Subject: Powered left hand for our fitting centres

Hello,

We run a group of prosthetics clinics. We fit, own and repair the hands that our patients wear, and we need a powered left hand, worked by muscle signals, that grips between two fingers and a thumb. We expect to take 250 a year.

It should pinch with 100 N at the fingertips, open to at least 90 mm, and go from fully open to shut in half a second when nothing is in the way. Wearers carry shopping and pull themselves up, so it must bear 22 kg in any direction. A light object must not be crushed. A grip must hold without draining the battery, and the other hand must be able to free it when the battery is dead. It should be quiet enough for a meeting.

Without glove and inner shell, we want at most 400 g, 65 mm across the palm, and 155 mm from the forearm end of the coupling to the closed fingertips. The battery gives 7.2 V and about 19 W.

It plugs into the common quick-disconnect forearm ring: a 34.6 mm plug, eight keys that enter gaps 8.5 mm wide, a locking groove 12 mm below the ring's face, and an 11 mm four-pole contact in the centre. The wearer turns the hand at the wrist by hand, in steps, and it must not come off by accident.

It is worn all day in dust and sweat, but not under water. Our technicians have hex keys and a bench. They must be able to change grip surfaces and other quick-wearing parts without stripping the drive.

Your precision machine shop would build it. We know that it has no press for large mouldings, and that one fitter assembles every hand.

Regards,
Head of technical services

## Design

## What 100 N at the tips means inside the hand

The pinch acts about 66 mm from the finger pivot, so the fingers need 100 N × 0.066 m = 6.6 N m. The thumb needs about 100 N × 0.05 m = 5 N m. If one drive moves both, and the thumb turns 1.46 times as fast as the fingers near the closed position, its share is 7.3 N m. The drive must give 14 N m at the finger axis.

The 22 kg load is 216 N. At worst it pulls square to the 74 mm from pivot to grip and tries to open the fingers with 16 N m. The hand must hold this without current.

## Choices that set the layout

| Question | Taken | Alternative | Why the alternative loses |
|---|---|---|---|
| Thumb | Linked, moving against the fingers | Fixed | Fingers alone must swing 75° for 90 mm; with a linked thumb, 43° gives 100 mm |
| Drive direction | Across the palm | In line along the hand | Coupling 20 + motor 28 + reduction 35 + fingers 61 = 144 mm. That leaves 11 mm for a right-angle stage and the last gear pair, whose sector alone reaches 13 mm behind the finger pivot |
| Motor place | Beside the reduction, joined by a belt | End to end across the palm | Motor 28 + reduction 35 + two cover walls 2.8 = 66 mm, over the 65 mm limit before any clearance |
| Ratio | Two speeds, automatic | One ratio | See below |
| Holding | Self-locking spring | Motor current | 2.7² × 2.1 Ω = 15 W of heat in a 30 g motor |

With all the drive's axes across the palm, no bevel gears are needed. The covers end up 57.7 mm apart.

## Fast to the object, strong on it

The motor is 16 × 28 mm and gives 5 mN m/A. At 2.7 A it draws 19 W and gives 13.5 mN m. On 7.2 V it runs free at 7.2 / 0.005 = 1,440 rad/s.

To shut in 0.5 s, a single ratio could be no more than about 950:1. Even without losses, 13.5 mN m would then give only 12.8 N m. The hand therefore has two ratios:

- **Strong:** 13 × 10 × 2.8 × 9, about 3,270:1. The ideal torque is 44 N m, so the train must pass 32% of it to reach 14 N m.
- **Fast:** about 327:1, with the planetary stage bypassed. At 120°/s the motor still has 9 mN m for friction and acceleration.

A spring-loaded clutch slips at 72 N mm and makes the change. Less about 35 N mm of drag, that is 0.93 N m at the fingers, or under 7 N of grip.

The first reduction runs at motor speed, where gear teeth would be heard. It uses three smooth rollers between a 1.44 mm shaft and a ring. Each is pressed with 200 N, so it passes 3 × 200 × 0.09 × 0.72 = 39 N mm against the motor's 15 at its 3 A limit.

## Holding on, and letting go

A flat-wire spring sits in a drum's bore. The motor winds it smaller and it turns; the fingers push it wider and it jams. The 22 kg load reaches it as 16 N m / 252 = 64 N mm. We estimate that it holds 140 N mm.

The drum also carries the friction ring and the ring gear, and a pin 0.9 mm deep in one of ten holes keeps it from turning. A slider through the hand has three places: off, on, and off with the pin lifted. In the last, the whole drum spins and the fingers move freely.

## The last mesh

The last stage must give 9:1 at 14.9 mm centres and carry 14 N m / 13.4 mm = 1,040 N. A 12-tooth pinion would need module 0.25, and 1,040 / (9.2 × 0.25 × 0.3) is about 1,500 MPa at the tooth root. Three helical teeth of module 0.9 are far thicker, so we use them, against a 9.2 mm wide sector.

The price is flank pressure: an estimated 2,370 MPa in a full pinch, about the limit of case-hardened steel. The 22 kg load's 16 N m raises that to 2,370 × √(16 / 14) = 2,530 MPa, over the limit, so the teeth need a wider face. The pair is lapped together and has its own MoS2 grease. Opening ends with the sector against a hook of both frame halves, so the link does not carry the drive's torque there.

## Fingers, thumb and the sense of force

The thumb's 5 N m loads the link with 5 / 0.0102 = 490 N. Its thinnest eye has 6.9 mm², so it sees 71 MPa.

Each finger is a 4 mm thick bar without lightening holes. Holes would save about 2.8 g on the pair, but leave two ribs of about 1.6 mm where the bar is 9.6 mm wide. Sideways, 216 N on one finger would give 216 × 44 / 8.5, about 1,100 MPa there, where 7075 yields near 500, and a wearer could fall. The solid bar sees 216 × 44 / 25.6 = 371 MPa there, and about 155 MPa in the closing plane. At the tip's screw hole, 15 mm from the grip, the side pull gives 216 × 15 / 7.2 = 450 MPa, a tenth under yield; the hole's notch has still to be counted in. The thumb bar's 3.2 mm hole is weaker: the same pull at the thumb's tip gives 216 × 21 / 7.3 = 620 MPa there, so that hole must go. The fingers' roots are only 2.8 mm thick and have still to be worked out for the same pull.

Motor current cannot tell the grip force, since up to two thirds of the torque may go into friction. A strain gauge on the thumb root measures it instead.

## Latching the hand to the forearm

Twenty-two balls stand 0.45 mm proud of the plug and latch in the forearm ring's groove. A straight 216 N pull puts about 10 N on each. The hand turns in 15° clicks. Only in the last step, to 180°, does a tooth turn the race under the balls and let them sink. A stronger ball guards that step, at an estimated 2 N m against 1.3 for the others. A 22 kg side pull brings about 8 N m, so a spring bolt, still to be sized, must lock the hand in every click until the other hand draws it. Turning the wrist then takes a press as well.

## Materials and how each family is made

At 250 a year, machining and powder printing need no large moulds. Steel frame halves would weigh 2.8 times as much as aluminium ones. Our roughly 44 g in hand would cover only 24 g of aluminium halves, and ours are heavier.

| Pieces | Material | Process | What it asks of the shape |
|---|---|---|---|
| Frame halves | 7075-T6 | Milled, anodised | Split across the drum's bore |
| Fingers, thumb root and bar, bridge | 7075-T6 | Milled | Few set-ups |
| Drum, cup, most gears, sector | 16MnCr5 | Turned, hobbed or milled, case-hardened | Ground seats |
| Ring gear, output shaft, ball cage | 42CrMo4, sold tempered | Turned, then milled or broached | No later hardening |
| Input shaft, rollers, friction ring | 100Cr6 | Turned, hardened, ground | Plain cylinders |
| Sector hub, pins, slider, lever | Stainless 420 | Turned or milled | Ground running faces on the joints' pins |
| Link, bushes, roller carrier | Phosphor bronze | Cut, turned or milled | Reamed bores in link and bushes |
| Wrap springs | Spring steel | Coiled, ground | Outside held to 0.01 mm |
| Covers | PA12 | Sintered, painted | Walls of 1.2 to 1.4 mm |
| Tips | TPU | Moulded | A pocket for the bar |

Motor, belt, bearings, ball plungers, switch, gauge and coaxial contact are bought.

## Leads

The board sits in the dome. Wrist and switch leads climb a lined way inside the frame. The gauge's lead enters under the belt cover, where a wall keeps it from the belt. The five plugs have two to six ways, no two alike, so a mix-up shows at once.

## Building and repairing

The fitter builds the drum and the two-speed unit on the bench, lays them in the main frame and closes it with the belt-side half. Then come the toothed shaft, the sector with the middle finger, output gears, motor and belt. Thumb, index finger, release and wrist follow, and the covers go on last.

Each tip is held by one screw. For the belt, three cover screws and two bridge screws come out; shaft and belt then pull out together. The last mesh sits behind the output gears, and we see no cheap way round them. We ask the clinics: may your technicians take off those gears, then the fingers and their pressed-in shaft, to change it?

## Check against the brief

| Target | Verdict |
|---|---|
| Pinch 100 N | To be tested: needs 32% efficiency |
| Opening 90 mm | Met, about 100 mm |
| Shut in 0.5 s | To be tested; 0.36 s at 120°/s |
| 22 kg in any direction | Missed: a side pull at the tips puts about 8 N m on the wrist, which turns, and the fingers' roots are not yet worked out for it. It also overloads the thumb bar at its hole, and an opening pull overloads the last mesh. Other directions to be tested |
| Light objects not crushed | To be tested, with the gauge calibrated |
| Holds without current | To be tested; 64 against an estimated 140 N mm |
| Freed with a dead battery | To be tested; about 33 N on the button, estimated |
| Quiet | To be tested |
| 400 g | Met by estimate as drawn, about 356 g; the wrist bolt and any added metal must fit in the 44 g left |
| 65 mm wide, 155 mm long | Met, 57.7 and 137 mm |
| 7.2 V, about 19 W | Met, 19.4 W at cut-off; the board's fault limit is 3 A |
| Forearm ring | Met on the given sizes |
| Wrist turns in steps | Met, 15° clicks |
| Hand does not come off by accident | Missed under hard side pulls: 2 N m / 0.039 m = 51 N across the tips overcomes the guard ball and can turn the wrist to its release. In light use, to be tested |
| Dust and sweat | To be tested: covers are sealed, the finger slot is open |
| Quick-wearing parts changed without stripping the drive | Met for tips and belt; missed for the last mesh, which comes out only after the output gears and the fingers' shaft |

Two more weak spots remain. The last mesh will wear if every grip is a full one, so its life must be tested at the share of full grips that wearers use. The shift spring's tangs come near their yield at stall, by estimate; the stress in their bends has to be worked out, and the wire made wider if it is too high.

We have yet to draw the wrist bolt, the wider last mesh and a thumb bar without the hole into the model that follows, and to work out the fingers' roots, which may need more metal than it gives them. All of these hold up its release, since a wearer could fall without them; so does the question about the last mesh, until the clinics have answered it.

design.py (build123d, millimetres) builds the pieces and their assembly, and ends with product, the parts list, where each made piece names the folder of its shop programs. Its other words: bodies: what moves as one, the first standing still; joins: how the copies of a body hold; joints: a tree, each at 0 in the pose drawn; stops: copies that meet at the end of a range; loops: pins that close a linkage; couples: gears, screws, belts and cables; followers: pushed along until they touch; springs: their two ends; cables: drawn only; order: each copy with the way it comes from, and how far; show: about six seconds of the product at work; stands: false if it is held, hung or bolted down; mounted: what a wall, door or bench holds; pushed: stays until it is moved on; bends: pressed aside as the other moves; part_of: the larger machine; yearly: how many are made in a year; spec: the ratings, loads, sizes and flows of such a product; drives: what moves each axis; tools: tool points with their payload. Part 1 of 4:

FILE: design.py
"""Myoelectric hand, left: one brushless motor, an automatic two-speed drive, two fingers and a thumb."""
import math

from build123d import *


# The hand is laid out in its side view. A point is (back, along): toward the back of the hand from the wrist's axis,
# and toward the fingertips from the frame's base. A station is a place across the palm, rising toward the dome.
AXIS_HEIGHT = 49.7
RUN, TIGHT, SEAT = 0.04, 0.02, 0.01  # play off a running shaft; under size of a hole for a pin or drawn cup; the same for a ball bearing
DOWEL_D, END_PLAY = 2, 0.15  # m6 pins; end play of a shaft between its bearings
CUT = Mode.SUBTRACT


def polar(radius, angle, centre=(0, 0)):
    return centre[0] + radius * math.cos(math.radians(angle)), centre[1] + radius * math.sin(math.radians(angle))


def bearing_of(start, end):
    return math.degrees(math.atan2(end[1] - start[1], end[0] - start[0]))


def turned(point, angle, centre=(0, 0)):
    """A point of a frame that lies at centre, turned by angle."""
    return polar(math.hypot(*point), bearing_of((0, 0), point) + angle, centre)


def meeting(a, from_a, b, from_b, side=1):
    """The point at these distances from a and b, on the left (1) or right (-1) of the line from a to b."""
    span = math.dist(a, b)
    return polar(from_a, bearing_of(a, b) + side * math.degrees(math.acos((from_a**2 + span**2 - from_b**2) / (2 * from_a * span))), a)


def ring_of(count, radius, first=0):
    return [polar(radius, first + k * 360 / count) for k in range(count)]


# ---- Gearing: module, teeth, profile shift, tip diameter, helix, pressure angle
SECTOR_TEETH = (0.9, 27, -0.7, 26.4, -18, 25)
EVOLOID_TEETH = (0.9, 3, 1.55, 5.95, 18, 25)
GEAR_TEETH = (0.5, 42, 1.05, 24.5, 22, 20)
PINION_TEETH = (0.5, 15, 0.86, 9.7, -22, 20)
SECTOR_CENTRES, GEAR_CENTRES = 14.9, 16.2  # the shifts spread both pairs to these distances
SUN_TEETH = (0.3, 6, 0.6, 2.6, 0, 25)
PLANET_TEETH = (0.3, 24, -0.6, 7.5, 0, 25)
RING_TEETH = (0.3, 54, -0.6, 16.62, 0, 25)
RING_BORE = 15.4
BACKLASH, FINE_BACKLASH = 0.03, 0.02
FRICTION_SUN, ROLLER_D, FRICTION_PRELOAD = 1.44, 7.92, 0.02  # rollers are sorted to their ring, for 200 N at each
FRICTION_BORE = FRICTION_SUN + 2 * ROLLER_D - FRICTION_PRELOAD
BELT_PITCH, BELT_TEETH, PULLEY_TEETH, BELT_TAKE_UP = 2.032, 35, 16, 0.25  # MXL belt; the motor shifts so far either way to tension it


def pitch_radius(teeth):
    return teeth[0] * teeth[1] / 2 / math.cos(math.radians(teeth[4]))


PLANET_ORBIT = pitch_radius(SUN_TEETH) + pitch_radius(PLANET_TEETH)
ROLLER_ORBIT = (FRICTION_SUN + ROLLER_D) / 2 - FRICTION_PRELOAD / 4
BELT_SPAN = (BELT_TEETH - PULLEY_TEETH) * BELT_PITCH / 2

# ---- Axes
FINGER_AT, THUMB_AT, DRUM_AT = (12.7, 56), (-30, 54), (-9, 35.5)
SHAFT_AT = meeting(FINGER_AT, SECTOR_CENTRES, DRUM_AT, GEAR_CENTRES)
BELT_ANGLE = -43
MOTOR_AT = polar(BELT_SPAN, BELT_ANGLE, DRUM_AT)
KNUCKLE = polar(15, 134)  # the cross pin, from the finger pivot
THUMB_ANGLE = 28  # the thumb root points this far toward the palm
THUMB_CRANK = polar(12, -111)  # the link pin on the thumb root
KNUCKLE_AT, CRANK_AT = turned(KNUCKLE, 0, FINGER_AT), turned(THUMB_CRANK, THUMB_ANGLE, THUMB_AT)
LINK_LENGTH = math.dist(KNUCKLE_AT, CRANK_AT)
FINGER_SHUT, FINGER_RANGE, WRIST_RANGE, SLIDER_STEP = -1.35, 42, (-170, 180), 2.5  # shut, the tips meet; open, their pads stand 100 mm apart
SHUT_CRANK, OPEN_CRANK = (meeting(THUMB_AT, math.hypot(*THUMB_CRANK), turned(KNUCKLE, -angle, FINGER_AT), LINK_LENGTH, -1) for angle in (FINGER_SHUT, FINGER_RANGE))
THUMB_SHUT, THUMB_RANGE = (bearing_of(THUMB_AT, crank) - bearing_of(THUMB_AT, CRANK_AT) for crank in (SHUT_CRANK, OPEN_CRANK))
CRANK_NOSE, CRANK_HEEL = 3.2, (1.3, -2, 3)

# ---- Frames
BELT_FACE, LEFT_CHEEK, SPLIT, RIGHT_CHEEK, GEAR_FACE = -10.6, -6.5, -1.2, 6, 11.6
THUMB_CHEEK = (4.6, 8.3)
BACK_FACE, PALM_FACE = 13.5, -16
MOTOR_LOBE, GEAR_LOBE, FINGER_LOBE, THUMB_LOBE = (*MOTOR_AT, 10.4), (*SHAFT_AT, 14.4), (*FINGER_AT, 6.5), (*THUMB_AT, 4.2)
HEEL_LOBE = (-11, 25, 8.8)
POST_AT = (-8, 60)  # on a lug of the cheek
BELT_FRAME = [MOTOR_LOBE, GEAR_LOBE, FINGER_LOBE, (1.5, 70, -9.5), (*POST_AT, 3), (-20, 65, -9.5), THUMB_LOBE, HEEL_LOBE]
MAIN_FRAME = [(BACK_FACE, 5, 0), (BACK_FACE + 4, 15.3, -4), MOTOR_LOBE, GEAR_LOBE, FINGER_LOBE, (-14.5, 77, -23.2), THUMB_LOBE, (PALM_FACE, 15, 0), (PALM_FACE, 5, 0)]
THUMB_STEP = [(16, 65.5, 0), (-45, 65.5, 0), (-45, 20, 0), (-22.3, 20, 0), (*DRUM_AT, -13.3), (*SHAFT_AT, -14.7)]
FRAME_SCREWS = [(13.3, 39), (-7.5, 49), (-13.5, 23)]
FRAME_DOWELS = [(-3, 47.5), (-17.6, 26.7)]
SLOT_END = 41.3
NEEDLE_BEARING, NEEDLE_PLAY, NEEDLE_WALL = (6, 10, 6), 0.03, 1  # HK0606 drawn cups, pressed in from the split against a wall that takes the helix's thrust
NEEDLE_FLOORS = (LEFT_CHEEK - NEEDLE_BEARING[2] - 0.1, GEAR_FACE - NEEDLE_WALL)
SHAFT_BOSS = (12.6, NEEDLE_FLOORS[0] - NEEDLE_WALL)  # diameter and station
BOSS_BLEND = 2.1
SLOT_FLOOR = [(*SHAFT_AT, NEEDLE_BEARING[1] / 2 + 0.05), (11.4, SLOT_END - 2, -2), (30, SLOT_END, 0), (30, 75, 0)]
# The opening ends at the driven piece, so that the link carries none of the drive's torque there: the sector's leading end meets a hook of both frame halves
SECTOR_RIM, BUTT_LEAD, BUTT_LEAN, BUTT_LENGTH, BUTT_ROUND = 9.3, -134, 12, 2.4, 1.5
BUTT_ROOT, BUTT_WAY = polar(SECTOR_RIM, BUTT_LEAD - FINGER_RANGE, FINGER_AT), BUTT_LEAD + BUTT_LEAN - FINGER_RANGE
HOOK_NOSE, HOOK_BACK = 0.4, [(0.5, 56.9, -2), (2.5, 56.6, -0.7)]
HOOK = [*HOOK_BACK, (*turned((HOOK_NOSE + 0.1, -HOOK_NOSE), BUTT_WAY, BUTT_ROOT), -HOOK_NOSE), (*turned((BUTT_LENGTH + 0.3, BUTT_ROUND + 0.1), BUTT_WAY, BUTT_ROOT), BUTT_ROUND + 0.1)]
LINK_SLOT = [*SLOT_FLOOR, (-45, 75, 0), (-45, 28, 0), (-25, 31, 3), (*DRUM_AT, -12.6), *HOOK]
FINGER_SLOT = [(*SHAFT_AT, -6.5), (13.6, SLOT_END + 1.6, 1.6), *SLOT_FLOOR[2:], (-9.5, 75, 0)]
FOOT_D, FOOT_LEFT, FOOT_HEIGHT, FOOT_WALL, FOOT_BLEND = 39.4, -16.3, 7, (8.5, 11), 3
PRY_SPAN, PRY_DEPTH, PRY_ROUND, PRY_FLOOR = (3, 11), 0.5, 3.1, GEAR_FACE - 1.4  # a notch in the back, under the dome's seal, to lift the dome by
BACK_SLOPE = bearing_of(MOTOR_AT, SHAFT_AT) + math.degrees(math.asin((MOTOR_LOBE[2] - GEAR_LOBE[2]) / math.dist(MOTOR_AT, SHAFT_AT)))
PILOT_D, PILOT_DEPTH = 25, 0.8
WRIST_SCREWS = ring_of(4, 9.5)
DRUM_BORE, CUP_BORE, MOTOR_D = 21, 18.6, 16
MOTOR_BORE = MOTOR_D + 2 * BELT_TAKE_UP
INPUT_BOSS, OUTPUT_BOSS = (20.8, -12.6), (20.6, 13.4)  # diameter and station
# The output shaft's ball bearings, F685 and MR104: bore, outside, width, inner ring and flange. A full pinch puts 120 N on either and 70 N of thrust on one,
# against static ratings of 280 and 270 N
OUTPUT_RINGS, CAP_RINGS = (5, 11, 3, 6.9, (12.5, 0.8)), (4, 10, 3, 6)
MOTOR_FACE, MOTOR_LENGTH, MOTOR_SPIGOT, MOTOR_SCREWS = BELT_FACE, 28, 6, ring_of(3, 5)
MOTOR_PLATE, PLATE_THREAD, PLATE_SCREWS = 1.2, 3.6, [polar(10.6, 92), polar(10.6, 130)]  # the plate swings about its first screw, and the second locks it
BRIDGE_SCREWS = ring_of(2, 8.6)
CAP_ANGLE = bearing_of(DRUM_AT, SHAFT_AT)
CAP_SCREWS = [polar(8.25, turn) for turn in (110, 180, 250)]
SCREW_SEAT, SHAFT_SEAT = 9, 10.4  # floors of the counterbores on the gear side
# The leads' way from the wrist and from the belt side into the dome is wide enough for their plugs
LEAD_AT, LEAD_D, LEAD_WELL, RISER_AT, RISER_SIZE = (-7, 21), 6, 6, (8.2, -6.7), (4.2, 6)
RISER = [(RISER_AT[0], RISER_AT[1] + side * (RISER_SIZE[1] - RISER_SIZE[0]) / 2, RISER_SIZE[0] / 2) for side in (-1, 1)]
# Silicone tubes line it. Each is slit and laid round the leads once the plugs are through; the slit is left out
LINER_WALL, RISER_LINER = 0.5, (LEAD_WELL, 17.5)
CROSS_LINER, WINDOW_LINER = (BELT_FACE - 0.4, RISER_AT[0] - RISER_SIZE[0] / 2 - 0.1), (RISER_AT[0] + RISER_SIZE[0] / 2 + 0.1, GEAR_FACE + 0.5)
DOME_SCREW = (-11.8, 18)

# ---- Covers
SEAL_GAP, SEAL_THICK, SEAL_PROUD, SEAL_WIDTH = 0.8, 1, 0.2, 1.8
COVER_WALL, COVER_STEP = 1.4, 0.3
COVER_RIM = [MOTOR_LOBE, (7.7, 38.5, 10.2), (3.8, 40.3, 11.3), (-3.5, 42.3, 12), (-11, 37, 12.8), HEEL_LOBE]
COVER_BAND, COVER_TOP, COVER_SEAT = -14, -23.2, -14.6
COVER_CROWN = ((-2, 33), 0.6, 2.5, -0.3, 0.05)  # centre, size of the flat top, fullness, more of it toward the back, how fast the corners blend away
GAUGE_NOTCH, NOTCH_WAY = (-23, 39), -60  # the gauge's lead enters the cover here
# A wall under the cover parts the belt's room from that of the gauge's lead
PARTITION, PARTITION_HALF = [(-22, 41), *[turned((along, -7.2), BELT_ANGLE, DRUM_AT) for along in (-2.3, 26)]], 0.6
DOME_RIM = [MOTOR_LOBE, GEAR_LOBE, FINGER_LOBE, GEAR_LOBE, (*DRUM_AT, 13), (-9.8, 21, 7.2)]
DOME_BAND, DOME_TOP, DOME_SEATS = 16, 34.5, (20.5, 15.6)
DOME_CROWN = ((1, 28.5), 0.25, 2.15, 0.1, 0.25)
COVER_ROOM = 0.6  # from a sintered cover to what turns or stands under it

# ---- Fingers and sector, from the finger pivot
PIVOT_D, PIVOT_BUSH, CROSS_PIN_D = 5, 7, 4.5
HUB_SIDES, INDEX_INSIDE = (-6.3, 3), -10.8
FINGER_THICK, FINGER_ROOT, FINGER_BAR = 6, 2.8, 4  # no lightening holes: the bar takes the 22 kg load sideways too
TIP_AT, TIP_ANGLE, TIP_MOUTH, TANG_SIDE = (-35.9, 53.7), 72, -4.4, 2.75
TANG_END = (-0.5, 12, 2.2)  # the bar runs on inside the tip, to under the pinch
FINGER = [(0, 0, 5.5), (-22.7, 30.9, 15), (*turned((TANG_SIDE, TIP_MOUTH), TIP_ANGLE, TIP_AT), 0), (*turned(TANG_END[:2], TIP_ANGLE, TIP_AT), TANG_END[2]),
          (*turned((-TANG_SIDE - 6, TIP_MOUTH), TIP_ANGLE, TIP_AT), -6), (-29.8, 25.3, -14), (*KNUCKLE, 3.9)]
BAR_END = [(8, 12.5, 0), (-1.8, 8.1, 1.5), (-21, 22.5, 0), (-21, -8, 0), (8, -8, 0)]
ROOT_END = [(-9.5, 25.2, -5.3), (4, 14, 0), (4, 66, 0), (-56, 66, 0), (-24, 14, 0)]
SECTOR_MID, SECTOR_HALF, TONGUE_FLOOR = -104, 41, 4.2
SECTOR_SIDES, TONGUE_SIDES, LINK_SIDES, LINK_FLOOR = (-6.2, 3), (-3.9, 0.6), (-3.6, -0.4), 9.2
MESH_STATION = sum(SECTOR_SIDES) / 2
LINK_SLEEVE_D, TONGUE_CHAMFER = 5.5, 0.3
SECTOR_PIN_D, SECTOR_PINS = 2.5, [polar(6.9, SECTOR_MID + turn) for turn in (-19, 22)]
HUB = [(0, 0, 6.1), (0, 13.2, -6.4), (*KNUCKLE, 4.2), (-16, -0.5, -7.5), (*polar(SECTOR_RIM - 0.1, SECTOR_MID - SECTOR_HALF), 0), (0, 0, SECTOR_RIM - 0.1),
       (*polar(SECTOR_RIM - 0.1, SECTOR_MID + SECTOR_HALF), 0), (5.9, -5.6, -2)]
# A tip's rows: along it, its two faces, half its width, and how far it leans toward the dome
FINGER_TIP = [(TIP_MOUTH, -4.1, 3.8, 4.8), (-3.4, -4.8, 4.1, 5.5), (-1, -5.2, 4.2, 5.7), (3, -5.3, 4.1, 5.4), (7, -5.4, 4, 5.3), (11, -5.5, 3.8, 5.2), (15, -5.4, 3.5, 5),
              (18.6, -5, 3.1, 4.5), (21.3, -4.3, 2.5, 3.8), (23, -3.3, 1.5, 2.7), (23.8, -2, 0.2, 1.3)]
FINGER_TIP_SEAT, SEAM = 4.2, (0.2, 0.08)  # the mould's seam: its width, and how far it stands proud

# ---- Thumb, from its pivot: (toward the fingers, along the thumb)
THUMB_PIN_D, THUMB_BUSH, ROOT_HALF, ROOT_END_AT = 3, 5, 4.3, 22.2
ROOT_SIDES, ROOT_LEFT, ROOT_SHOULDER = (-6.3, 4.4), -17.5, (-14.2, 11.5)
THUMB_MID, THUMB_THICK = -12.6, 4
THUMB_ROOT = [(0, 0, ROOT_HALF), (-ROOT_HALF - 3, -3, -3), (*THUMB_CRANK, CRANK_NOSE), CRANK_HEEL, (ROOT_HALF - 1.5, ROOT_END_AT - 1.5, 1.5), (1.5 - ROOT_HALF, ROOT_END_AT - 1.5, 1.5)]
ROOT_PLAN = [(ROOT_SIDES[0], -16, 0), (ROOT_SIDES[1], -16, 0), (ROOT_SIDES[1], 9, 7), (-7.5, 17, 3), (-7.5, 24, 0), (ROOT_LEFT, 24, 0), (ROOT_LEFT, ROOT_SHOULDER[1], 1),
             (*ROOT_SHOULDER, 1.6), (ROOT_SHOULDER[0], 8.7, 0.5), (ROOT_SIDES[0], 8.7, 2.2)]
FORK_MOUTH, FORK_ROUND, BAR_CHAMFER = 17.3, 0.8, 0.5
FORK_FLOOR, FORK_LIP = 15.5, 3.5  # under a lip on the pad's side the fork runs on to a square floor, on which either corner of the bar bears
FORK_SCREW, THUMB_POST = (0, 18.6), (0.9, 13.1)
FORK_PIN_D, FORK_PIN_HEAD = 4, (5.5, -8.3, -7.5)  # a ground pin in reamed holes takes the shear through both cheeks, and the screw only draws it in
CRANK_SLOT = [(-12, -5), (8, -7.5)]  # floor of the link's slot
PAD_AT, PAD_ANGLE, PAD_MOUTH, PAD_SIDE = (7.3, 40.3), -20, -11, 3.2
PAD_END = (-0.8, 9, 2.3)
THUMB_HOLE = (turned((0, -6), PAD_ANGLE, PAD_AT), 3.2)
THUMB_TIP = [(PAD_MOUTH, -4.8, 4.6, 5.2, 0), (-10, -5.6, 5.3, 6.3, 0), (-7.5, -6.2, 5.6, 7.2, -0.2), (-4, -6.5, 5.6, 7.7, -0.2),
             (0, -6.5, 5.4, 8, 0), (4, -6.4, 5, 8, 0.3), (8, -6.1, 4.2, 7.7, 0.8),
             (11.5, -5.7, 2.9, 7, 1.3), (14.2, -5, 1.4, 5.9, 1.8), (16, -4.2, -0.1, 4.3, 2.1), (16.8, -3.3, -1.4, 2.1, 2.3)]
THUMB_TIP_SEAT, PAD_GROOVES = 4.2, (-6.5, -3.5, -0.5, 2.5, 5.5)
SPRING_STATION, THUMB_SPRING = -19.2, {"wire": 0.9, "outer": 6, "active_coils": 16, "free_length": 29.8}
POST_NECKS = (2.6, 1.8)
THUMB_POST_AT = turned(THUMB_POST, THUMB_ANGLE, THUMB_AT)

# ---- Drum and two-speed unit, by station
DRUM_ENDS, RING_SEAT, FRICTION_END, DRUM_FLOOR, LOCK_END, WEB_END, RING_START = (-9.5, 1.9), 19.3, -6.9, -5.9, -2.4, -0.9, -0.6
WAIST, STOP_STATION, STOP_HOLES, STOP_DEPTH, RING_FIT = (20, -5, -1.7), -4, 10, 1.6, 0.03
LOCK_GRIP, SHIFT_GRIP, COIL_STOCK = 0.22, 0.09, 0.08  # how much wider than its bore each coil is ground, to 0.01 either way; what the wheel takes off the wire
LOCK_BORE, LOCK_WIRE, LOCK_COILS, LOCK_LUGS, LOCK_DRIVER = 11, (0.7 - COIL_STOCK, 0.3), 7, (2.9, 4.75), (3.5, 4.5)  # flat wire: radial depth, width
COIL_SEAT, COIL_STOP = (10.6, -5.65), (9.8, -3.15)  # diameter and station of the carrier's spigot and the drum's shoulder, which keep the backlock's tangs on the lugs
TANG_HALF, TANG_BEND = 55, 1.1  # degrees from the lug's middle, with the coil in its bore; radius in wire depths
DRIVEN_PLAY, DRIVER_PLAY = 0.3, 0.6  # gaps from a tang to the lugs, with the coil lying on its bore
CUP_ENDS, CUP_FLOOR, SHIFT_BORE, SHIFT_WIRE, SHIFT_COILS, SHIFT_LUGS = (2.1, 10.7), 3.2, 16, (1.6 - COIL_STOCK, 0.7), 8, (5.15, 6.35)
CLUTCH = (3.3, 4, 4.9, 7.4, 9.35)  # hub's end, driver's two faces, nut, hub's other end
CLUTCH_D, CLUTCH_NECK, CLUTCH_FLATS, CLUTCH_PLATE, DISC_PAIRS, DISC_THICK = 10, 5, 4.2, 0.6, 3, 0.25
OUTPUT_FLANGE, OUTPUT_BEARING, PINION_SIDES, CAP_BEARING, CAP_TOP = (9.55, 10.8), OUTPUT_BOSS[1] + OUTPUT_RINGS[4][1], (14.5, 18.2), 18.85, 22.45
THRUST_WASHER = (6.1, 9.5, 0.5)
GEAR_HUB, GEAR_SIDES, GEAR_SQUARE, PINION_HEX = GEAR_FACE + THRUST_WASHER[2], (14.7, 18), 4.5, 4.2
FLUTES, JOURNAL_D, SHAFT_HOLE = (-7.1, 3.9), NEEDLE_BEARING[0], NEEDLE_BEARING[0] + 0.3
PULLEY_START, BRIDGE_SIDES, BRIDGE_WIDTH = -13.2, (-20.4, -18.55), 7.4
PULLEY_D, PULLEY_STEPS, BELT_WIDTH = PULLEY_TEETH * BELT_PITCH / math.pi - 0.5, (0.3, 0.8, 4.3), 3.2

# ---- Slider and release, in the view on the back: (station, along)
SLIDER_AT, SLIDER_D, SLIDER_WAIST = (3.3, 11.5), 3.5, 2.2
SLIDER_ENDS = (PALM_FACE - SLIDER_STEP, BACK_FACE + SLIDER_STEP)
DETENT_BACK, DETENT_BLOCK, SWITCH_BACK, SWITCH_FLOOR = -9.5, (-7.5, 14.6), 3, 8.9
BUTTON = (6.2, 19.3, 22.2)
LEAF_SEAT, LEAF_THICK, BRACKET_THICK, LEAF_SIDES, LEAF_END = 16.5, 0.3, 0.8, (-1, 2.8), 37
LEAF_SCREWS = [(0.9, 31), (0.9, 34.8)]
FULCRUM = (LEAF_SEAT + LEAF_THICK + 2 * BRACKET_THICK, 27)
LEVER_SLOPE, LEVER_SIDES, LEVER_THIN, FORK_THICK, LEVER_ARM, LEVER_RANGE = 7, (-0.9, 1.7), 1.5, 0.9, (-7.4, -3.4), 9
LEVER_BOSS = (2, -1.3)  # half its length, and its underside
STOP_SHOULDER, STOP_SPRING_ENDS, GUIDE_TOP, STOP_HEAD_ENDS = 3.5, (6.5, 13.5), 18.3, (19.6, 21.3)
STOP_BORES = [(3.5, STOP_SPRING_ENDS[1] - 0.6), (2.7, STOP_SHOULDER), (1.65, DRUM_AT[0])]  # diameter and floor
STOP_SPRING = {"wire": 0.3, "outer": 2.45, "active_coils": 9, "free_length": 8.8}

# ---- Wrist, from the frame's base toward the forearm: the common quick-disconnect coupling
PLATE_D, PLATE_THICK, PLATE_STEP, CAGE_D, CAGE_BORE, WRIST_END = 43.2, 3.5, 0.6, 34.6, 32, 20
BALL_D, BALL_COUNT, BALL_R, BALL_ROW = 2.5, 22, 16.5, 15.5
KEYS, KEY_GAP, KEY_HEIGHT, STAKE = 8, 8.5, 1.2, (1.95, 0.5, 1.4, 1.2)  # two staked lips keep each ball: their gap, depth and width, and the punch mark's diameter
NECK_D, CAGE_FLANGE, RACE_TOP, CAP_FACE, RACE_FLUTE = 23.5, (10.3, 13.7), 16.3, 17.5, (3.5, 0.65)
CLICKS, CLICK_ROW, CLICK_D, CLICK_DEPTH, CLICK_ANGLES = 24, 5.5, 3.2, 0.6, (135, 225, 315)
GUARD_BALL, GUARD_ROW, GUARD_ANGLE, GUARD_SEAT, GUARD_FLOOR = 4, 7.4, 45, 3.3, 6.3
GUARD_SPRING = {"wire": 0.8, "outer": 4, "active_coils": 4, "free_length": 7.6}
PEG_D, PEG_R, PEG_FLOOR, PEG_LANDS, LUG = 2.4, 13.85, 11.3, (0, 5, 11, 16), (12.2, 14.4)
RACE_SPRING, RACE_SPRING_LENGTH, RACE_SPRING_R = {"wire": 0.3, "outer": 2, "active_coils": 12, "free_length": 9}, 7.5, 13.6
SOCKET_D, SOCKET_FLANGE, CAP_SPIGOT = 11, (13, 14.5, 16), 14

# ---- Controller board in the dome
BOARD = [(4.5, 24.5, 7), (8.5, 45.5, 6.2), (-9, 35.5, 7), (-7, 25, 4.2)]
BOARD_STATION, BOARD_THICK, BOARD_SCREWS = 24.6, 1, [(-11.8, 35.8), (10, 46.5)]


# ---- Sketches
def upward(edges):
    face = Face(Wire(edges))
    return face if face.normal_at().Z > 0 else -face


def wrap(circles, z=0, grow=0):
    """The outline of a band laid anticlockwise round circles (x, y, r); r = 0 is a corner, r < 0 a hollow."""
    circles, runs, edges = [(x, y, r + grow) for x, y, r in circles], [], []
    for a, b in zip(circles, circles[1:] + circles[:1]):
        way = bearing_of(a, b) + math.degrees(math.asin(max(-1, min(1, round((a[2] - b[2]) / math.dist(a[:2], b[:2]), 12)))))
        runs.append((Vector(*polar(a[2], way - 90, a), z), Vector(*polar(b[2], way - 90, b), z), Vector(*polar(1, way))))
    for (start, end, way), (onward, _, _) in zip(runs, runs[1:] + runs[:1]):
        if (end - start).length > 1e-4:
            edges.append(Edge.make_line(start, end))
        if (onward - end).length > 1e-4:
            edges.append(Edge.make_tangent_arc(end, way, onward))
    return upward(edges)


def outline(corners, z=0):
    """A polygon, anticlockwise, with a radius at each corner (x, y, r)."""
    circles = []
    for before, (x, y, r), after in zip(corners[-1:] + corners[:-1], corners, corners[1:] + corners[:1]):
        way = bearing_of(before, (x, y))
        turn = (bearing_of((x, y), after) - way + 180) % 360 - 180
        r = math.copysign(r, turn)
        circles.append((*polar(r / math.cos(math.radians(turn / 2)), way + 90 + turn / 2, (x, y)), r))
    return wrap(circles, z)


def fan(inner, outer, middle, half, z=0):
    """A sector of a ring."""
    arcs = [[Vector(*polar(r, middle + turn), z) for turn in (-half, 0, half)] for r in (outer, inner)]
    return upward([Edge.make_three_point_arc(*arcs[0]), Edge.make_line(arcs[0][2], arcs[1][2]), Edge.make_three_point_arc(*arcs[1][::-1]), Edge.make_line(arcs[1][0], arcs[0][0])])


def beyond(a, b, z=0, reach=30):
    """All that lies on the left of the line from a to b."""
    way = bearing_of(a, b)
    return outline([(*turned(p, way, a), 0) for p in ((-reach, 0), (reach, 0), (reach, reach), (-reach, reach))], z)


def regular(sides, across, z=0):
    return outline([(*p, 0) for p in ring_of(sides, across / 2 / math.cos(math.pi / sides), 45 * (sides == 4))], z)


def contour(profile):
    """A turned profile of (diameter, z) or (diameter, z, chamfer), as points (radius, z)."""
    corners, points = [(p[0] / 2, p[1]) for p in profile], []
    for k, (corner, given) in enumerate(zip(corners, profile)):
        sides = (corners[k - 1], corners[(k + 1) % len(corners)])
        points += [polar(given[2], bearing_of(corner, side), corner) for side in sides] if len(given) > 2 else [corner]
    return points


def half_section(profile):
    return Face(Wire.make_polygon([(r, 0, z) for r, z in contour(profile)]))


def sleeve(bore, outside, start, end, chamfer=0.1):
    return [(bore, start, chamfer) if bore else (0, start), (outside, start, chamfer), (outside, end, chamfer), (bore, end, chamfer) if bore else (0, end)]


def flank(teeth, backlash=BACKLASH, start=None):
    """One flank from root to tip, as (radius, degrees from the tooth's middle): the hob's trochoid, then the involute."""
    module, count, shift, tip, helix, pressure = teeth
    angle = math.atan(math.tan(math.radians(pressure)) / math.cos(math.radians(helix)))
    r, drop = pitch_radius(teeth), (1.25 - shift) * module
    half = math.pi * r / count / 2 + shift * module * math.tan(angle) - backlash / 2
    rolls = [] if start else [drop / math.tan(angle) * k / 3 for k in range(4)]
    points = [(math.hypot(r - drop, s), (half + drop * math.tan(angle) + s) / r - math.atan2(s, r - drop)) for s in rolls]
    low = start or points[-1][0]
    for k in range(0 if start else 1, 6):
        at = math.acos(r * math.cos(angle) / (radius := low + (tip / 2 - low) * k / 5))
        points.append((radius, half / r + math.tan(angle) - angle - math.tan(at) + at))
    return [(radius, math.degrees(a)) for radius, a in points]


def toothed(teeth, z=0, turn=0, backlash=BACKLASH, start=None, root=None):
    """A gear's section, with a tooth at the angle turn."""
    side, pitch, edges = flank(teeth, backlash, start), 360 / teeth[1], []
    (low, wide), (high, narrow) = side[0], side[-1]
    for middle in (turn + k * pitch for k in range(teeth[1])):
        at = lambda r, a: Vector(*polar(r, middle + a), z)
        edges += [Edge.make_spline([at(r, -a) for r, a in side]), Edge.make_three_point_arc(at(high, -narrow), at(high, 0), at(high, narrow)),
                  Edge.make_spline([at(r, a) for r, a in side[::-1]]), Edge.make_three_point_arc(at(low, wide), at(root or low, pitch / 2), at(low, pitch - wide))]
    return upward(edges)


def twist(teeth):
    """Degrees that a helical tooth winds on in a millimetre."""
    return math.degrees(math.tan(math.radians(teeth[4])) / pitch_radius(teeth))


def helical(teeth, first, last, middle, turn=0, **form):
    """Helical teeth from one height to another, with a tooth at the angle turn where z is middle."""
    return Solid.extrude_linear_with_rotation(toothed(teeth, first, turn + twist(teeth) * (first - middle), **form), (0, 0, first), (0, 0, last - first), twist(teeth) * (last - first))


def crowned(rim, inset, start, top, crown):
    """A cover's body: it rises from its rim at start and rounds over to a flat top."""
    centre, flat, fullness, lean, blend = crown
    edge = wrap(rim, grow=-inset).outer_wire()
    points, rows = [tuple(edge.position_at(k / 40))[:2] for k in range(40)], []
    for rise in (0, 0.2, 0.4, 0.58, 0.74, 0.86, 0.94, 0.985, 1):
        row = []
        for p in points:
            power = fullness + lean * math.cos(math.radians(bearing_of(centre, p)))
            size = flat + (1 - flat) * (1 - (0.995 * rise) ** power) ** (1 / power)
            row.append(Vector(*polar(size * math.dist(centre, p), bearing_of(centre, p), centre), start + rise * (top - start)))
        rows.append(Wire([Edge.make_spline(row, periodic=True, parameters=list(range(len(row) + 1)))]))
        points = [tuple(b + blend * (a - 2 * b + c) for a, b, c in zip(points[k - 2], points[k - 1], points[k])) for k in (*range(1, len(points)), 0)]
    return Solid.make_loft(rows)


def ribbed(row, ribs, swell):
    """A tip's section across Y, with ribs that run along the tip, and the mould's seam on its back and its pad."""
    along, palm, back, half, lean = (*row, 0)[:5]

    def at(k, out):
        c, s = polar(1, k * 360 / ribs)
        return Vector((palm + back) / 2 + out * (back - palm) / 2 * math.copysign(abs(c) ** 0.8, c), along, lean + out * half * math.copysign(abs(s) ** 0.9, s))
    edges, wide = [], min(SEAM[0], half / 12) / 2
    for first, way in ((0, 1), (ribs // 2, -1)):
        valleys = [at(k, 1 - swell) for k in range(first, first + ribs // 2 + 1)]
        seam = [at(first, 1) + Vector(way * SEAM[1], 0, side * way * wide / 2) for side in (-1, 1)]
        foot = valleys[0] - Vector(0, 0, way * wide)
        valleys[0] += Vector(0, 0, way * wide)
        valleys[-1] += Vector(0, 0, way * wide)
        edges += Wire.make_polygon([foot, *seam, valleys[0]], close=False).edges()
        edges += [Edge.make_three_point_arc(valleys[k], at(first + k + 0.5, 1), valleys[k + 1]) for k in range(ribs // 2)]
    return Wire(edges)


def wire_path(start, heading, toward, moves):
    """The centre line of a bent wire: ("FEED", length), ("BEND", angle, radius) or a coil, ("BEND", angle, radius, pitch)."""
    at, heading, toward, edges = Vector(start), Vector(heading), Vector(toward), []
    for word, amount, *more in moves:
        if word == "FEED":
            edges.append(Edge.make_line(at, at := at + heading * amount))
        else:
            spin, centre, rise = Axis((0, 0, 0), heading.cross(toward)), at + toward * more[0], (more[1] if more[1:] else 0) * amount / 360
            spot = lambda f: centre - toward.rotate(spin, amount * f) * more[0] + spin.direction * rise * f
            way = lambda f: heading.rotate(spin, amount * f) * more[0] * math.radians(amount) + spin.direction * rise * (0 < f < 1)
            if rise:
                turns = math.ceil(amount / 360)
                for shares in ([(turn + k / 12) / turns for k in range(13)] for turn in range(turns)):
                    edges.append(Edge.make_spline([spot(f) for f in shares], [way(shares[0]), way(shares[-1])], parameters=shares, scale=False))
            else:
                edges.append(Edge.make_three_point_arc(at, spot(0.5), spot(1)))
            at, heading, toward = spot(1), heading.rotate(spin, amount), toward.rotate(spin, amount)
    return Wire(edges)


# ---- Features
def holes(points, d, start, end, plane=Plane.XY):
    """Plain holes between two heights over the plane."""
    with Locations(*[plane * Pos(*p, (start + end) / 2) for p in points]):
        Cylinder(d / 2, abs(end - start), mode=CUT)


def boss(points, d, start, end):
    with Locations(*[(*p, (start + end) / 2) for p in points]):
        Cylinder(d / 2, abs(end - start))


def cones(points, d, z, tip, plane=Plane.XY, tip_d=0):
    """Drill points and countersinks: d across at z, running out at tip."""
    with Locations(*[plane * Pos(*p, (z + tip) / 2) for p in points]):
        Cone(*((d / 2, tip_d / 2) if tip > z else (tip_d / 2, d / 2)), abs(tip - z), mode=CUT)


PITCH = {1.6: 0.35, 2: 0.4, 2.5: 0.45, 3: 0.5, 4: 0.7, 5: 0.5}  # M5 is the fine thread
RUN_OUT, RELIEF = 2.5, 0.9  # pitches of tap drill under a blind thread; the groove between a thread and its shoulder


def tapped(points, d, start, end, plane=Plane.XY):
    """Blind tapped holes, with the tap drill's run-out and point."""
    way, core = math.copysign(1, end - start), d - PITCH[d]
    floor = end + way * RUN_OUT * PITCH[d]
    holes(points, d, start, end, plane)
    holes(points, core, end, floor, plane)
    cones(points, core, floor, floor + way * 0.18 * core, plane)


def lead_in(points, d, z, way, size=0.3):
    cones(points, d + 2 * size, z, z + way * size, tip_d=d)


def revolved(profile):
    with BuildPart() as piece:
        revolve(half_section(profile), Axis.Z)
    return piece.part


FROM_BACK = Plane(origin=(0, 0, 0), x_dir=(0, 0, 1), z_dir=(1, 0, 0))  # points (station, -along), heights toward the back
FROM_WRIST = Plane(origin=(0, 0, 0), x_dir=(0, 0, 1), z_dir=(0, 1, 0))  # points (station, back), heights along


def on_back(points):
    return [(station, -along) for station, along in points]


# ---- Frames and covers
def frame_bores(dowel):
    """What both frame halves are bored for, as a pair."""
    holes([SHAFT_AT], NEEDLE_BEARING[1] - TIGHT, *NEEDLE_FLOORS)
    holes([SHAFT_AT], SHAFT_HOLE, SHAFT_BOSS[1], GEAR_FACE)
    holes([FINGER_AT], PIVOT_D, BELT_FACE, GEAR_FACE)
    holes([THUMB_AT], THUMB_PIN_D, BELT_FACE, GEAR_FACE)
    holes([DRUM_AT], DRUM_BORE, DRUM_ENDS[0] - 0.1, DRUM_ENDS[1] + 0.1)
    holes([MOTOR_AT], MOTOR_BORE, MOTOR_FACE, GEAR_FACE)
    holes(FRAME_DOWELS, dowel, SPLIT - 5.5, SPLIT + 5.5)
    holes([LEAD_AT], LEAD_D, BELT_FACE, GEAR_FACE)


def make_main_frame():
    with BuildPart() as frame:
        with BuildSketch(FROM_WRIST) as foot:
            Circle(FOOT_D / 2)
            with Locations((FOOT_LEFT, PALM_FACE)):
                Rectangle(FOOT_D, BACK_FACE - PALM_FACE, align=Align.MIN, mode=Mode.INTERSECT)
            fillet(foot.vertices().sort_by(Axis.X)[:-1], FOOT_BLEND)
        extrude(amount=FOOT_WALL[1])
        extrude(outline([(-20, FOOT_HEIGHT, 0), (FOOT_WALL[0], FOOT_HEIGHT, 3.2), (FOOT_WALL[0], 15, 0), (-20, 15, 0)], -20), 40, mode=CUT)
        extrude(wrap(MAIN_FRAME, SPLIT), GEAR_FACE - SPLIT)
        extrude(wrap(THUMB_STEP, THUMB_CHEEK[1]), 5, mode=CUT)
        extrude(wrap([(*turned((along, PRY_DEPTH - MOTOR_LOBE[2] - PRY_ROUND), BACK_SLOPE, MOTOR_AT), PRY_ROUND) for along in PRY_SPAN], PRY_FLOOR), 5, mode=CUT)
        extrude(outline([(DETENT_BACK - 3.5, 5, 0), (DETENT_BACK + 3.5, 5, 0), (DETENT_BACK + 3.5, DETENT_BLOCK[1], 2), (DETENT_BACK - 3.5, DETENT_BLOCK[1], 2)], DETENT_BLOCK[0]),
                SPLIT - DETENT_BLOCK[0])
        boss([DRUM_AT], OUTPUT_BOSS[0], GEAR_FACE, OUTPUT_BOSS[1])
        extrude(wrap(LINK_SLOT, SPLIT), THUMB_CHEEK[0] - SPLIT, mode=CUT)
        extrude(wrap(FINGER_SLOT, SPLIT), RIGHT_CHEEK - SPLIT, mode=CUT)
        frame_bores(DOWEL_D)
        holes([DRUM_AT], CUP_BORE, SPLIT, CUP_ENDS[1] + 0.3)
        holes([DRUM_AT], OUTPUT_RINGS[1] - SEAT, SPLIT, OUTPUT_BOSS[1])
        lead_in([DRUM_AT], DRUM_BORE, SPLIT, 1, 0.2)
        lead_in([SHAFT_AT], SHAFT_HOLE, GEAR_FACE, -1, 0.2)
        lead_in([FINGER_AT], PIVOT_D, SHAFT_SEAT, -1)
        lead_in([THUMB_AT], THUMB_PIN_D, THUMB_CHEEK[0], 1)
        lead_in([DRUM_AT], OUTPUT_RINGS[1] - SEAT, OUTPUT_BOSS[1], -1, 0.2)
        holes(FRAME_SCREWS, 2.7, SPLIT, GEAR_FACE)
        holes(FRAME_SCREWS, 4.8, SCREW_SEAT, OUTPUT_BOSS[1])
        holes([FINGER_AT], 7.6, SHAFT_SEAT, GEAR_FACE)
        holes([turned(p, CAP_ANGLE, DRUM_AT) for p in CAP_SCREWS], 2, CUP_ENDS[1], OUTPUT_BOSS[1])
        tapped([DOME_SCREW], 2.5, GEAR_FACE, GEAR_FACE - 5)
        # The wrist's face: pilot, screws, and the well for switch and leads
        holes([(0, 0)], PILOT_D, 0, PILOT_DEPTH, FROM_WRIST)
        tapped(WRIST_SCREWS, 3, 0, 6, FROM_WRIST)
        extrude(FROM_WRIST * wrap([(0, 0, 5), (*RISER_AT, RISER_SIZE[1] / 2 + 0.2)]), LEAD_WELL, mode=CUT)
        extrude(FROM_WRIST * wrap([(SLIDER_AT[0], SWITCH_BACK + side * 3.8, 1.6) for side in (-1, 1)]), SWITCH_FLOOR, mode=CUT)
        holes([(SLIDER_AT[0], SWITCH_BACK)], 1.6, 0, SLIDER_AT[1], FROM_WRIST)
        extrude(FROM_WRIST * wrap(RISER), LEAD_AT[1], mode=CUT)
        # Slider, its detent and the leaf's seat
        holes(on_back([SLIDER_AT]), SLIDER_D, PALM_FACE, BACK_FACE, FROM_BACK)
        holes([(DETENT_BACK, SLIDER_AT[1])], 4, DETENT_BLOCK[0], 0)
        holes([(DETENT_BACK, SLIDER_AT[1])], 3.3, 0, SLIDER_AT[0])
        extrude(FROM_BACK * outline([(-5, -LEAF_END - 0.5, 0), (LEAF_SIDES[1] + 0.5, -LEAF_END - 0.5, 1.6), (LEAF_SIDES[1] + 0.5, -20, 0), (-5, -20, 0)], LEAF_SEAT), 5, mode=CUT)
        tapped(on_back(LEAF_SCREWS), 1.6, LEAF_SEAT, LEAF_SEAT - 3.4, FROM_BACK)
    return frame.part


def make_belt_frame():
    with BuildPart() as frame:
        extrude(wrap(BELT_FRAME, BELT_FACE), SPLIT - BELT_FACE)
        waists = [(*meeting(DRUM_AT, INPUT_BOSS[0] / 2 + BOSS_BLEND, SHAFT_AT, SHAFT_BOSS[0] / 2 + BOSS_BLEND, side), -BOSS_BLEND) for side in (-1, 1)]
        extrude(wrap([(*DRUM_AT, INPUT_BOSS[0] / 2), waists[0], (*SHAFT_AT, SHAFT_BOSS[0] / 2), waists[1]], INPUT_BOSS[1]), BELT_FACE - INPUT_BOSS[1])
        boss([SHAFT_AT], *SHAFT_BOSS, BELT_FACE)
        extrude(wrap(LINK_SLOT, LEFT_CHEEK), SPLIT - LEFT_CHEEK, mode=CUT)
        frame_bores(DOWEL_D + TIGHT)
        lead_in([DRUM_AT], DRUM_BORE, SPLIT, -1, 0.2)
        lead_in([FINGER_AT], PIVOT_D, LEFT_CHEEK, -1)
        lead_in([THUMB_AT], THUMB_PIN_D, BELT_FACE, 1)
        lead_in([DRUM_AT], 5 - SEAT, INPUT_BOSS[1], 1, 0.2)
        holes([DRUM_AT], 5 - SEAT, INPUT_BOSS[1], SPLIT)
        tapped([turned(p, BELT_ANGLE, MOTOR_AT) for p in PLATE_SCREWS], 2, BELT_FACE, BELT_FACE + PLATE_THREAD)
        holes(FRAME_SCREWS, 2.5, BELT_FACE, SPLIT)
        holes([turned(p, BELT_ANGLE, DRUM_AT) for p in BRIDGE_SCREWS], 2, INPUT_BOSS[1], SPLIT)
        holes([POST_AT], 2.5, BELT_FACE, LEFT_CHEEK)
        for d, floor in STOP_BORES:
            holes(on_back([(STOP_STATION, DRUM_AT[1])]), d, floor, 25, FROM_BACK)
    return frame.part


def make_partition(rim):
    """It stands closer over the frame, its boss and the motor's plate than the lead is thick."""
    with BuildPart(mode=Mode.PRIVATE) as room:
        add(crowned(COVER_RIM, COVER_STEP + COVER_WALL / 2, COVER_BAND + 0.3, COVER_TOP + COVER_WALL / 2, COVER_CROWN))
        extrude(wrap(COVER_RIM, COVER_BAND, -COVER_WALL / 2), rim - SEAL_THICK + SEAL_GAP - COVER_BAND)
    with BuildPart(mode=Mode.PRIVATE) as wall:
        for ends in zip(PARTITION, PARTITION[1:]):
            extrude(wrap([(*end, PARTITION_HALF) for end in ends], COVER_TOP), rim - COVER_TOP)
        add(room.part, mode=Mode.INTERSECT)
        holes([DRUM_AT], INPUT_BOSS[0] + 2 * COVER_ROOM, INPUT_BOSS[1] - COVER_ROOM, rim)
        holes([MOTOR_AT], MOTOR_BORE, BELT_FACE - MOTOR_PLATE - COVER_ROOM, rim)
    return wall.part


def make_belt_cover():
    rim = BELT_FACE - SEAL_GAP
    with BuildPart() as cover:
        extrude(wrap(COVER_RIM, COVER_BAND), rim - COVER_BAND)
        add(crowned(COVER_RIM, COVER_STEP, COVER_BAND + 0.2, COVER_TOP, COVER_CROWN))
        add(crowned(COVER_RIM, COVER_STEP + COVER_WALL, COVER_BAND + 0.4, COVER_TOP + COVER_WALL, COVER_CROWN), mode=CUT)
        extrude(wrap(COVER_RIM, COVER_BAND + 0.3, -COVER_WALL), 5, mode=CUT)
        with BuildPart(mode=Mode.PRIVATE) as pillars:
            boss(FRAME_SCREWS, 7, COVER_TOP, COVER_SEAT + 1.4)
            add(crowned(COVER_RIM, COVER_STEP + COVER_WALL / 2, COVER_SEAT + 2, COVER_TOP + COVER_WALL / 2, COVER_CROWN), mode=Mode.INTERSECT)
        add(pillars.part)
        add(make_partition(rim))
        boss(FRAME_SCREWS, 4.8, COVER_SEAT, BELT_FACE)
        holes([SHAFT_AT], SHAFT_BOSS[0] + COVER_ROOM, SHAFT_BOSS[1] - COVER_ROOM / 2, BELT_FACE)
        holes(FRAME_SCREWS, 2.8, COVER_TOP, BELT_FACE)
        holes(FRAME_SCREWS, 4.9, COVER_TOP, COVER_SEAT)
        extrude(wrap([(*polar(step, NOTCH_WAY, GAUGE_NOTCH), 0.8) for step in (-5, 3)], rim - 1.5), 2, mode=CUT)
    return cover.part

def make_dome():
    rim, screws = GEAR_FACE + SEAL_GAP, (FINGER_AT, DOME_SCREW)
    with BuildPart() as dome:
        extrude(wrap(DOME_RIM, rim), DOME_BAND - rim)
        add(crowned(DOME_RIM, COVER_STEP, DOME_BAND - 0.2, DOME_TOP, DOME_CROWN))
        add(crowned(DOME_RIM, COVER_STEP + COVER_WALL - 0.2, DOME_BAND - 0.4, DOME_TOP - COVER_WALL, DOME_CROWN), mode=CUT)
        extrude(wrap(DOME_RIM, DOME_BAND - 0.3, 0.2 - COVER_WALL), -5, mode=CUT)
        with BuildPart(mode=Mode.PRIVATE) as pillars:
            for screw, seat in zip(screws, DOME_SEATS):
                boss([screw], 7, seat - 1.6, DOME_TOP)
            boss(BOARD_SCREWS, 5.6, BOARD_STATION + BOARD_THICK, DOME_TOP)
            add(crowned(DOME_RIM, COVER_STEP + COVER_WALL / 2, DOME_BAND - 2.5, DOME_TOP - COVER_WALL / 2, DOME_CROWN), mode=Mode.INTERSECT)
        add(pillars.part)
        boss([DOME_SCREW], 4.8, GEAR_FACE, DOME_SEATS[1])
        holes([SHAFT_AT], GEAR_TEETH[3] + 2 * COVER_ROOM, rim, GEAR_SIDES[1] + COVER_ROOM)
        holes(screws, 2.8, GEAR_FACE, DOME_TOP)
        for screw, seat in zip(screws, DOME_SEATS):
            holes([screw], 4.8, seat, DOME_TOP)
        holes(BOARD_SCREWS, 3, BOARD_STATION, BOARD_STATION + BOARD_THICK + 3.5)
    return dome.part


def make_seal(rim):
    with BuildPart() as seal:
        extrude(wrap(rim, grow=SEAL_PROUD), SEAL_THICK)
        extrude(wrap(rim, grow=SEAL_PROUD - SEAL_WIDTH), SEAL_THICK, mode=CUT)
    return seal.part


def make_cover_seal():
    return make_seal(COVER_RIM)


def make_dome_seal():
    return make_seal(DOME_RIM)


# ---- Fingers
def make_middle_finger():
    with BuildPart() as finger:
        extrude(wrap(FINGER), FINGER_THICK)
        extrude(outline(BAR_END, FINGER_ROOT), FINGER_THICK, mode=CUT)
        extrude(wrap(ROOT_END), FINGER_THICK - FINGER_BAR, mode=CUT)
        for centre, d in [((0, 0), PIVOT_BUSH), (KNUCKLE, CROSS_PIN_D), (TIP_AT, 2.5)]:
            holes([centre], d, 0, FINGER_THICK)
        lead_in([(0, 0)], PIVOT_BUSH, 0, 1)
        lead_in([(0, 0)], PIVOT_BUSH, FINGER_ROOT, -1)
        lead_in([KNUCKLE], CROSS_PIN_D, 0, 1)
    return finger.part


def make_index_finger():
    with BuildPart() as finger:
        add(make_middle_finger().mirror(Plane.XY))
    return finger.part


def tang_pocket(mouth, side, end, length=1):
    """The room for a bar's end, from so far outside the tip's mouth."""
    with BuildPart(mode=Mode.PRIVATE) as pocket:
        extrude(wrap([(-side, mouth - length, 0), (side, mouth - length, 0), (side, mouth, 0), end, (-side, mouth, 0)]), FINGER_BAR / 2, both=True)
    return pocket.part


def make_tip(rows, tang, seat, ribs, swell, grooves=()):
    """A grip pad of polyurethane, pushed onto its bar."""
    with BuildPart() as tip:
        add(Solid.make_loft([ribbed(row, ribs, swell) for row in rows]))
        add(tang_pocket(*tang), mode=CUT)
        holes([(0, 0)], 2.8, -10, 10)
        for side in (-1, 1):
            holes([(0, 0)], 5.2, side * seat, side * 10)
        if grooves:
            holes([(rows[3][2] + 0.1, along) for along in grooves], 1.6, -10, 10)
    return tip.part


FINGER_TANG, THUMB_TANG = (TIP_MOUTH, TANG_SIDE, TANG_END), (PAD_MOUTH, PAD_SIDE, PAD_END)


def make_finger_tip():
    return make_tip(FINGER_TIP, FINGER_TANG, FINGER_TIP_SEAT, 24, 0.035)


def make_thumb_tip():
    return make_tip(THUMB_TIP, THUMB_TANG, THUMB_TIP_SEAT, 32, 0.012, PAD_GROOVES)


def floor_line(angle, distance):
    return turned((distance, 5), angle), turned((distance, -5), angle)


def nose_chamfers(angle, distance, sides, size):
    """Lead-ins on both faces of a tongue that begins so far from the origin, and runs on toward the angle."""
    across = Plane(origin=(0, 0, 0), x_dir=(*polar(1, angle), 0), z_dir=(*polar(1, angle - 90), 0))
    for face, way in zip(sides, (-1, 1)):
        corners = [(distance + size, face, 0), (distance, face, 0), (distance, face - way * size, 0)]
        extrude(across * outline(corners[::way]), 10, both=True, mode=CUT)


def make_hub():
    with BuildPart() as hub:
        extrude(wrap(HUB, HUB_SIDES[0]), HUB_SIDES[1] - HUB_SIDES[0])
        extrude(beyond(*floor_line(SECTOR_MID, TONGUE_FLOOR - 0.1), TONGUE_SIDES[0]), TONGUE_SIDES[1] - TONGUE_SIDES[0], mode=CUT)
        extrude(beyond(*floor_line(bearing_of((0, 0), KNUCKLE), LINK_FLOOR), LINK_SIDES[0]), LINK_SIDES[1] - LINK_SIDES[0], mode=CUT)
        holes([(0, 0)], PIVOT_BUSH, *HUB_SIDES)
        holes([KNUCKLE], CROSS_PIN_D, *HUB_SIDES)
        holes(SECTOR_PINS, SECTOR_PIN_D - TIGHT, *HUB_SIDES)
        lead_in([(0, 0)], PIVOT_BUSH, HUB_SIDES[1], -1)
        lead_in([KNUCKLE], CROSS_PIN_D, HUB_SIDES[1], -1)
    return hub.part


def make_sector_blank(stock=0):
    on_butt = lambda *point: turned(point, BUTT_LEAD + BUTT_LEAN, polar(SECTOR_RIM, BUTT_LEAD))
    with BuildPart() as blank:
        extrude(fan(SECTOR_RIM, SECTOR_TEETH[3] / 2, SECTOR_MID, SECTOR_HALF, SECTOR_SIDES[0] - stock), SECTOR_SIDES[1] - SECTOR_SIDES[0] + 2 * stock)
        extrude(fan(1, SECTOR_RIM, SECTOR_MID, SECTOR_HALF, TONGUE_SIDES[0] + 0.05), TONGUE_SIDES[1] - TONGUE_SIDES[0] - 0.1)
        extrude(beyond(*floor_line(SECTOR_MID, TONGUE_FLOOR)), 10, both=True, mode=Mode.INTERSECT)
        extrude(wrap([(*on_butt(-8, -3), 0), (*on_butt(8, -5), 0), (*on_butt(BUTT_LENGTH + 3, 4), 0), (*on_butt(BUTT_LENGTH, BUTT_ROUND), -BUTT_ROUND),
                      (*on_butt(-0.3, -BUTT_ROUND), BUTT_ROUND)]), 10, both=True, mode=CUT)
        nose_chamfers(SECTOR_MID, TONGUE_FLOOR, (TONGUE_SIDES[0] + 0.05, TONGUE_SIDES[1] - 0.05), TONGUE_CHAMFER)
        holes(SECTOR_PINS, SECTOR_PIN_D, *SECTOR_SIDES)
    return blank.part


def make_sector():
    with BuildPart() as sector:
        add(make_sector_blank())
        teeth = (*SECTOR_TEETH[:3], SECTOR_TEETH[3] + 0.2, *SECTOR_TEETH[4:])
        add(helical(teeth, SECTOR_SIDES[0] - 0.5, SECTOR_SIDES[1] + 0.5, MESH_STATION, bearing_of(FINGER_AT, SHAFT_AT) + 180 / SECTOR_TEETH[1], backlash=2 * BACKLASH), mode=Mode.INTERSECT)
    return sector.part


def make_link():
    with BuildPart() as link:
        extrude(wrap([(0, 0, 3.9), (7, -6, -4), (LINK_LENGTH - 7, -6, -4), (LINK_LENGTH, 0, 3), (LINK_LENGTH - 7, 6, -4), (7, 6, -4)]), LINK_SIDES[1] - LINK_SIDES[0] - 0.2)
        holes([(0, 0)], LINK_SLEEVE_D, -1, 5)
        holes([(LINK_LENGTH, 0)], THUMB_PIN_D + 0.03, -1, 5)
    return link.part


INDEX_OUTSIDE = INDEX_INSIDE - FINGER_ROOT
WASHER_FACE, BUSH_FACE = INDEX_OUTSIDE - 1.2, INDEX_OUTSIDE - 1.9
SHAFT_START, SHAFT_END = BUSH_FACE - 0.05, DOME_SEATS[0] - 1.6
SHAFT_THREADS, PIN_THREAD = (7, 5.5), 5.8
FINGER_SHAFT = [(0, SHAFT_START), (PIVOT_D - RUN, SHAFT_START, 0.3), (PIVOT_D - RUN, RIGHT_CHEEK), (PIVOT_D + 0.02, RIGHT_CHEEK + 0.3), (PIVOT_D + 0.02, SHAFT_SEAT), (7, SHAFT_SEAT, 0.15),
                (7, GEAR_FACE, 0.15), (4, GEAR_FACE), (4, SHAFT_END, 0.15), (0, SHAFT_END)]
CROSS_PIN = sleeve(0, CROSS_PIN_D - RUN, INDEX_OUTSIDE + 0.1, HUB_SIDES[1] + FINGER_ROOT - 0.1, 0.3)
LINK_SLEEVE = sleeve(CROSS_PIN_D, LINK_SLEEVE_D - RUN, LINK_SIDES[0] + RUN / 4, LINK_SIDES[1] - RUN / 4)  # it takes the finger screws' clamp across the fork, and the link runs on it
FINGER_SPACER = sleeve(CROSS_PIN_D, 7.5, INDEX_INSIDE, HUB_SIDES[0], 0.15)
HUB_BUSH = sleeve(PIVOT_D, PIVOT_BUSH + 0.03, LEFT_CHEEK + 0.05, RIGHT_CHEEK - 0.05, 0.2)
INDEX_BUSH = [(PIVOT_D, BUSH_FACE, 0.1), (9, BUSH_FACE, 0.15), (9, WASHER_FACE), (PIVOT_BUSH + 0.03, WASHER_FACE),
              (PIVOT_BUSH + 0.03, BELT_FACE - 0.05, 0.2), (PIVOT_D, BELT_FACE - 0.05, 0.1)]
PIVOT_WASHER = [(7.2, WASHER_FACE), (11, WASHER_FACE, 0.4), (11, INDEX_OUTSIDE, 0.15), (7.2, INDEX_OUTSIDE)]


def make_finger_shaft():
    with BuildPart() as shaft:
        revolve(half_section(FINGER_SHAFT), Axis.Z)
        tapped([(0, 0)], 3, SHAFT_START, SHAFT_START + SHAFT_THREADS[0])
        tapped([(0, 0)], 2.5, SHAFT_END, SHAFT_END - SHAFT_THREADS[1])
    return shaft.part


def make_cross_pin():
    with BuildPart() as pin:
        revolve(half_section(CROSS_PIN), Axis.Z)
        tapped([(0, 0)], 3, CROSS_PIN[0][1], CROSS_PIN[0][1] + PIN_THREAD)
        tapped([(0, 0)], 3, CROSS_PIN[-1][1], CROSS_PIN[-1][1] - PIN_THREAD)
    return pin.part


def make_link_sleeve():
    return revolved(LINK_SLEEVE)


def make_finger_spacer():
    return revolved(FINGER_SPACER)


def make_hub_bush():
    return revolved(HUB_BUSH)


def make_index_bush():
    return revolved(INDEX_BUSH)


def make_pivot_washer():
    return revolved(PIVOT_WASHER)


# ---- Thumb
FROM_PAD = Plane(origin=(0, 0, 0), x_dir=(0, 0, 1), z_dir=(-1, 0, 0))  # points (station, along the thumb)
FORK_SIDES = (THUMB_MID - (THUMB_THICK + RUN) / 2, THUMB_MID + (THUMB_THICK + RUN) / 2)
FORK_PIN_END, FORK_PIN_MOUTH = ROOT_LEFT + 1.25, 3.3
FORK_PIN = [(2.5, FORK_PIN_END, (FORK_PIN_MOUTH - 2.5) / 2), (FORK_PIN_D, FORK_PIN_END, 0.15), (FORK_PIN_D, FORK_PIN_HEAD[1]), FORK_PIN_HEAD[:2],
            (*FORK_PIN_HEAD[::2], 0.15), (2.5, FORK_PIN_HEAD[2])]
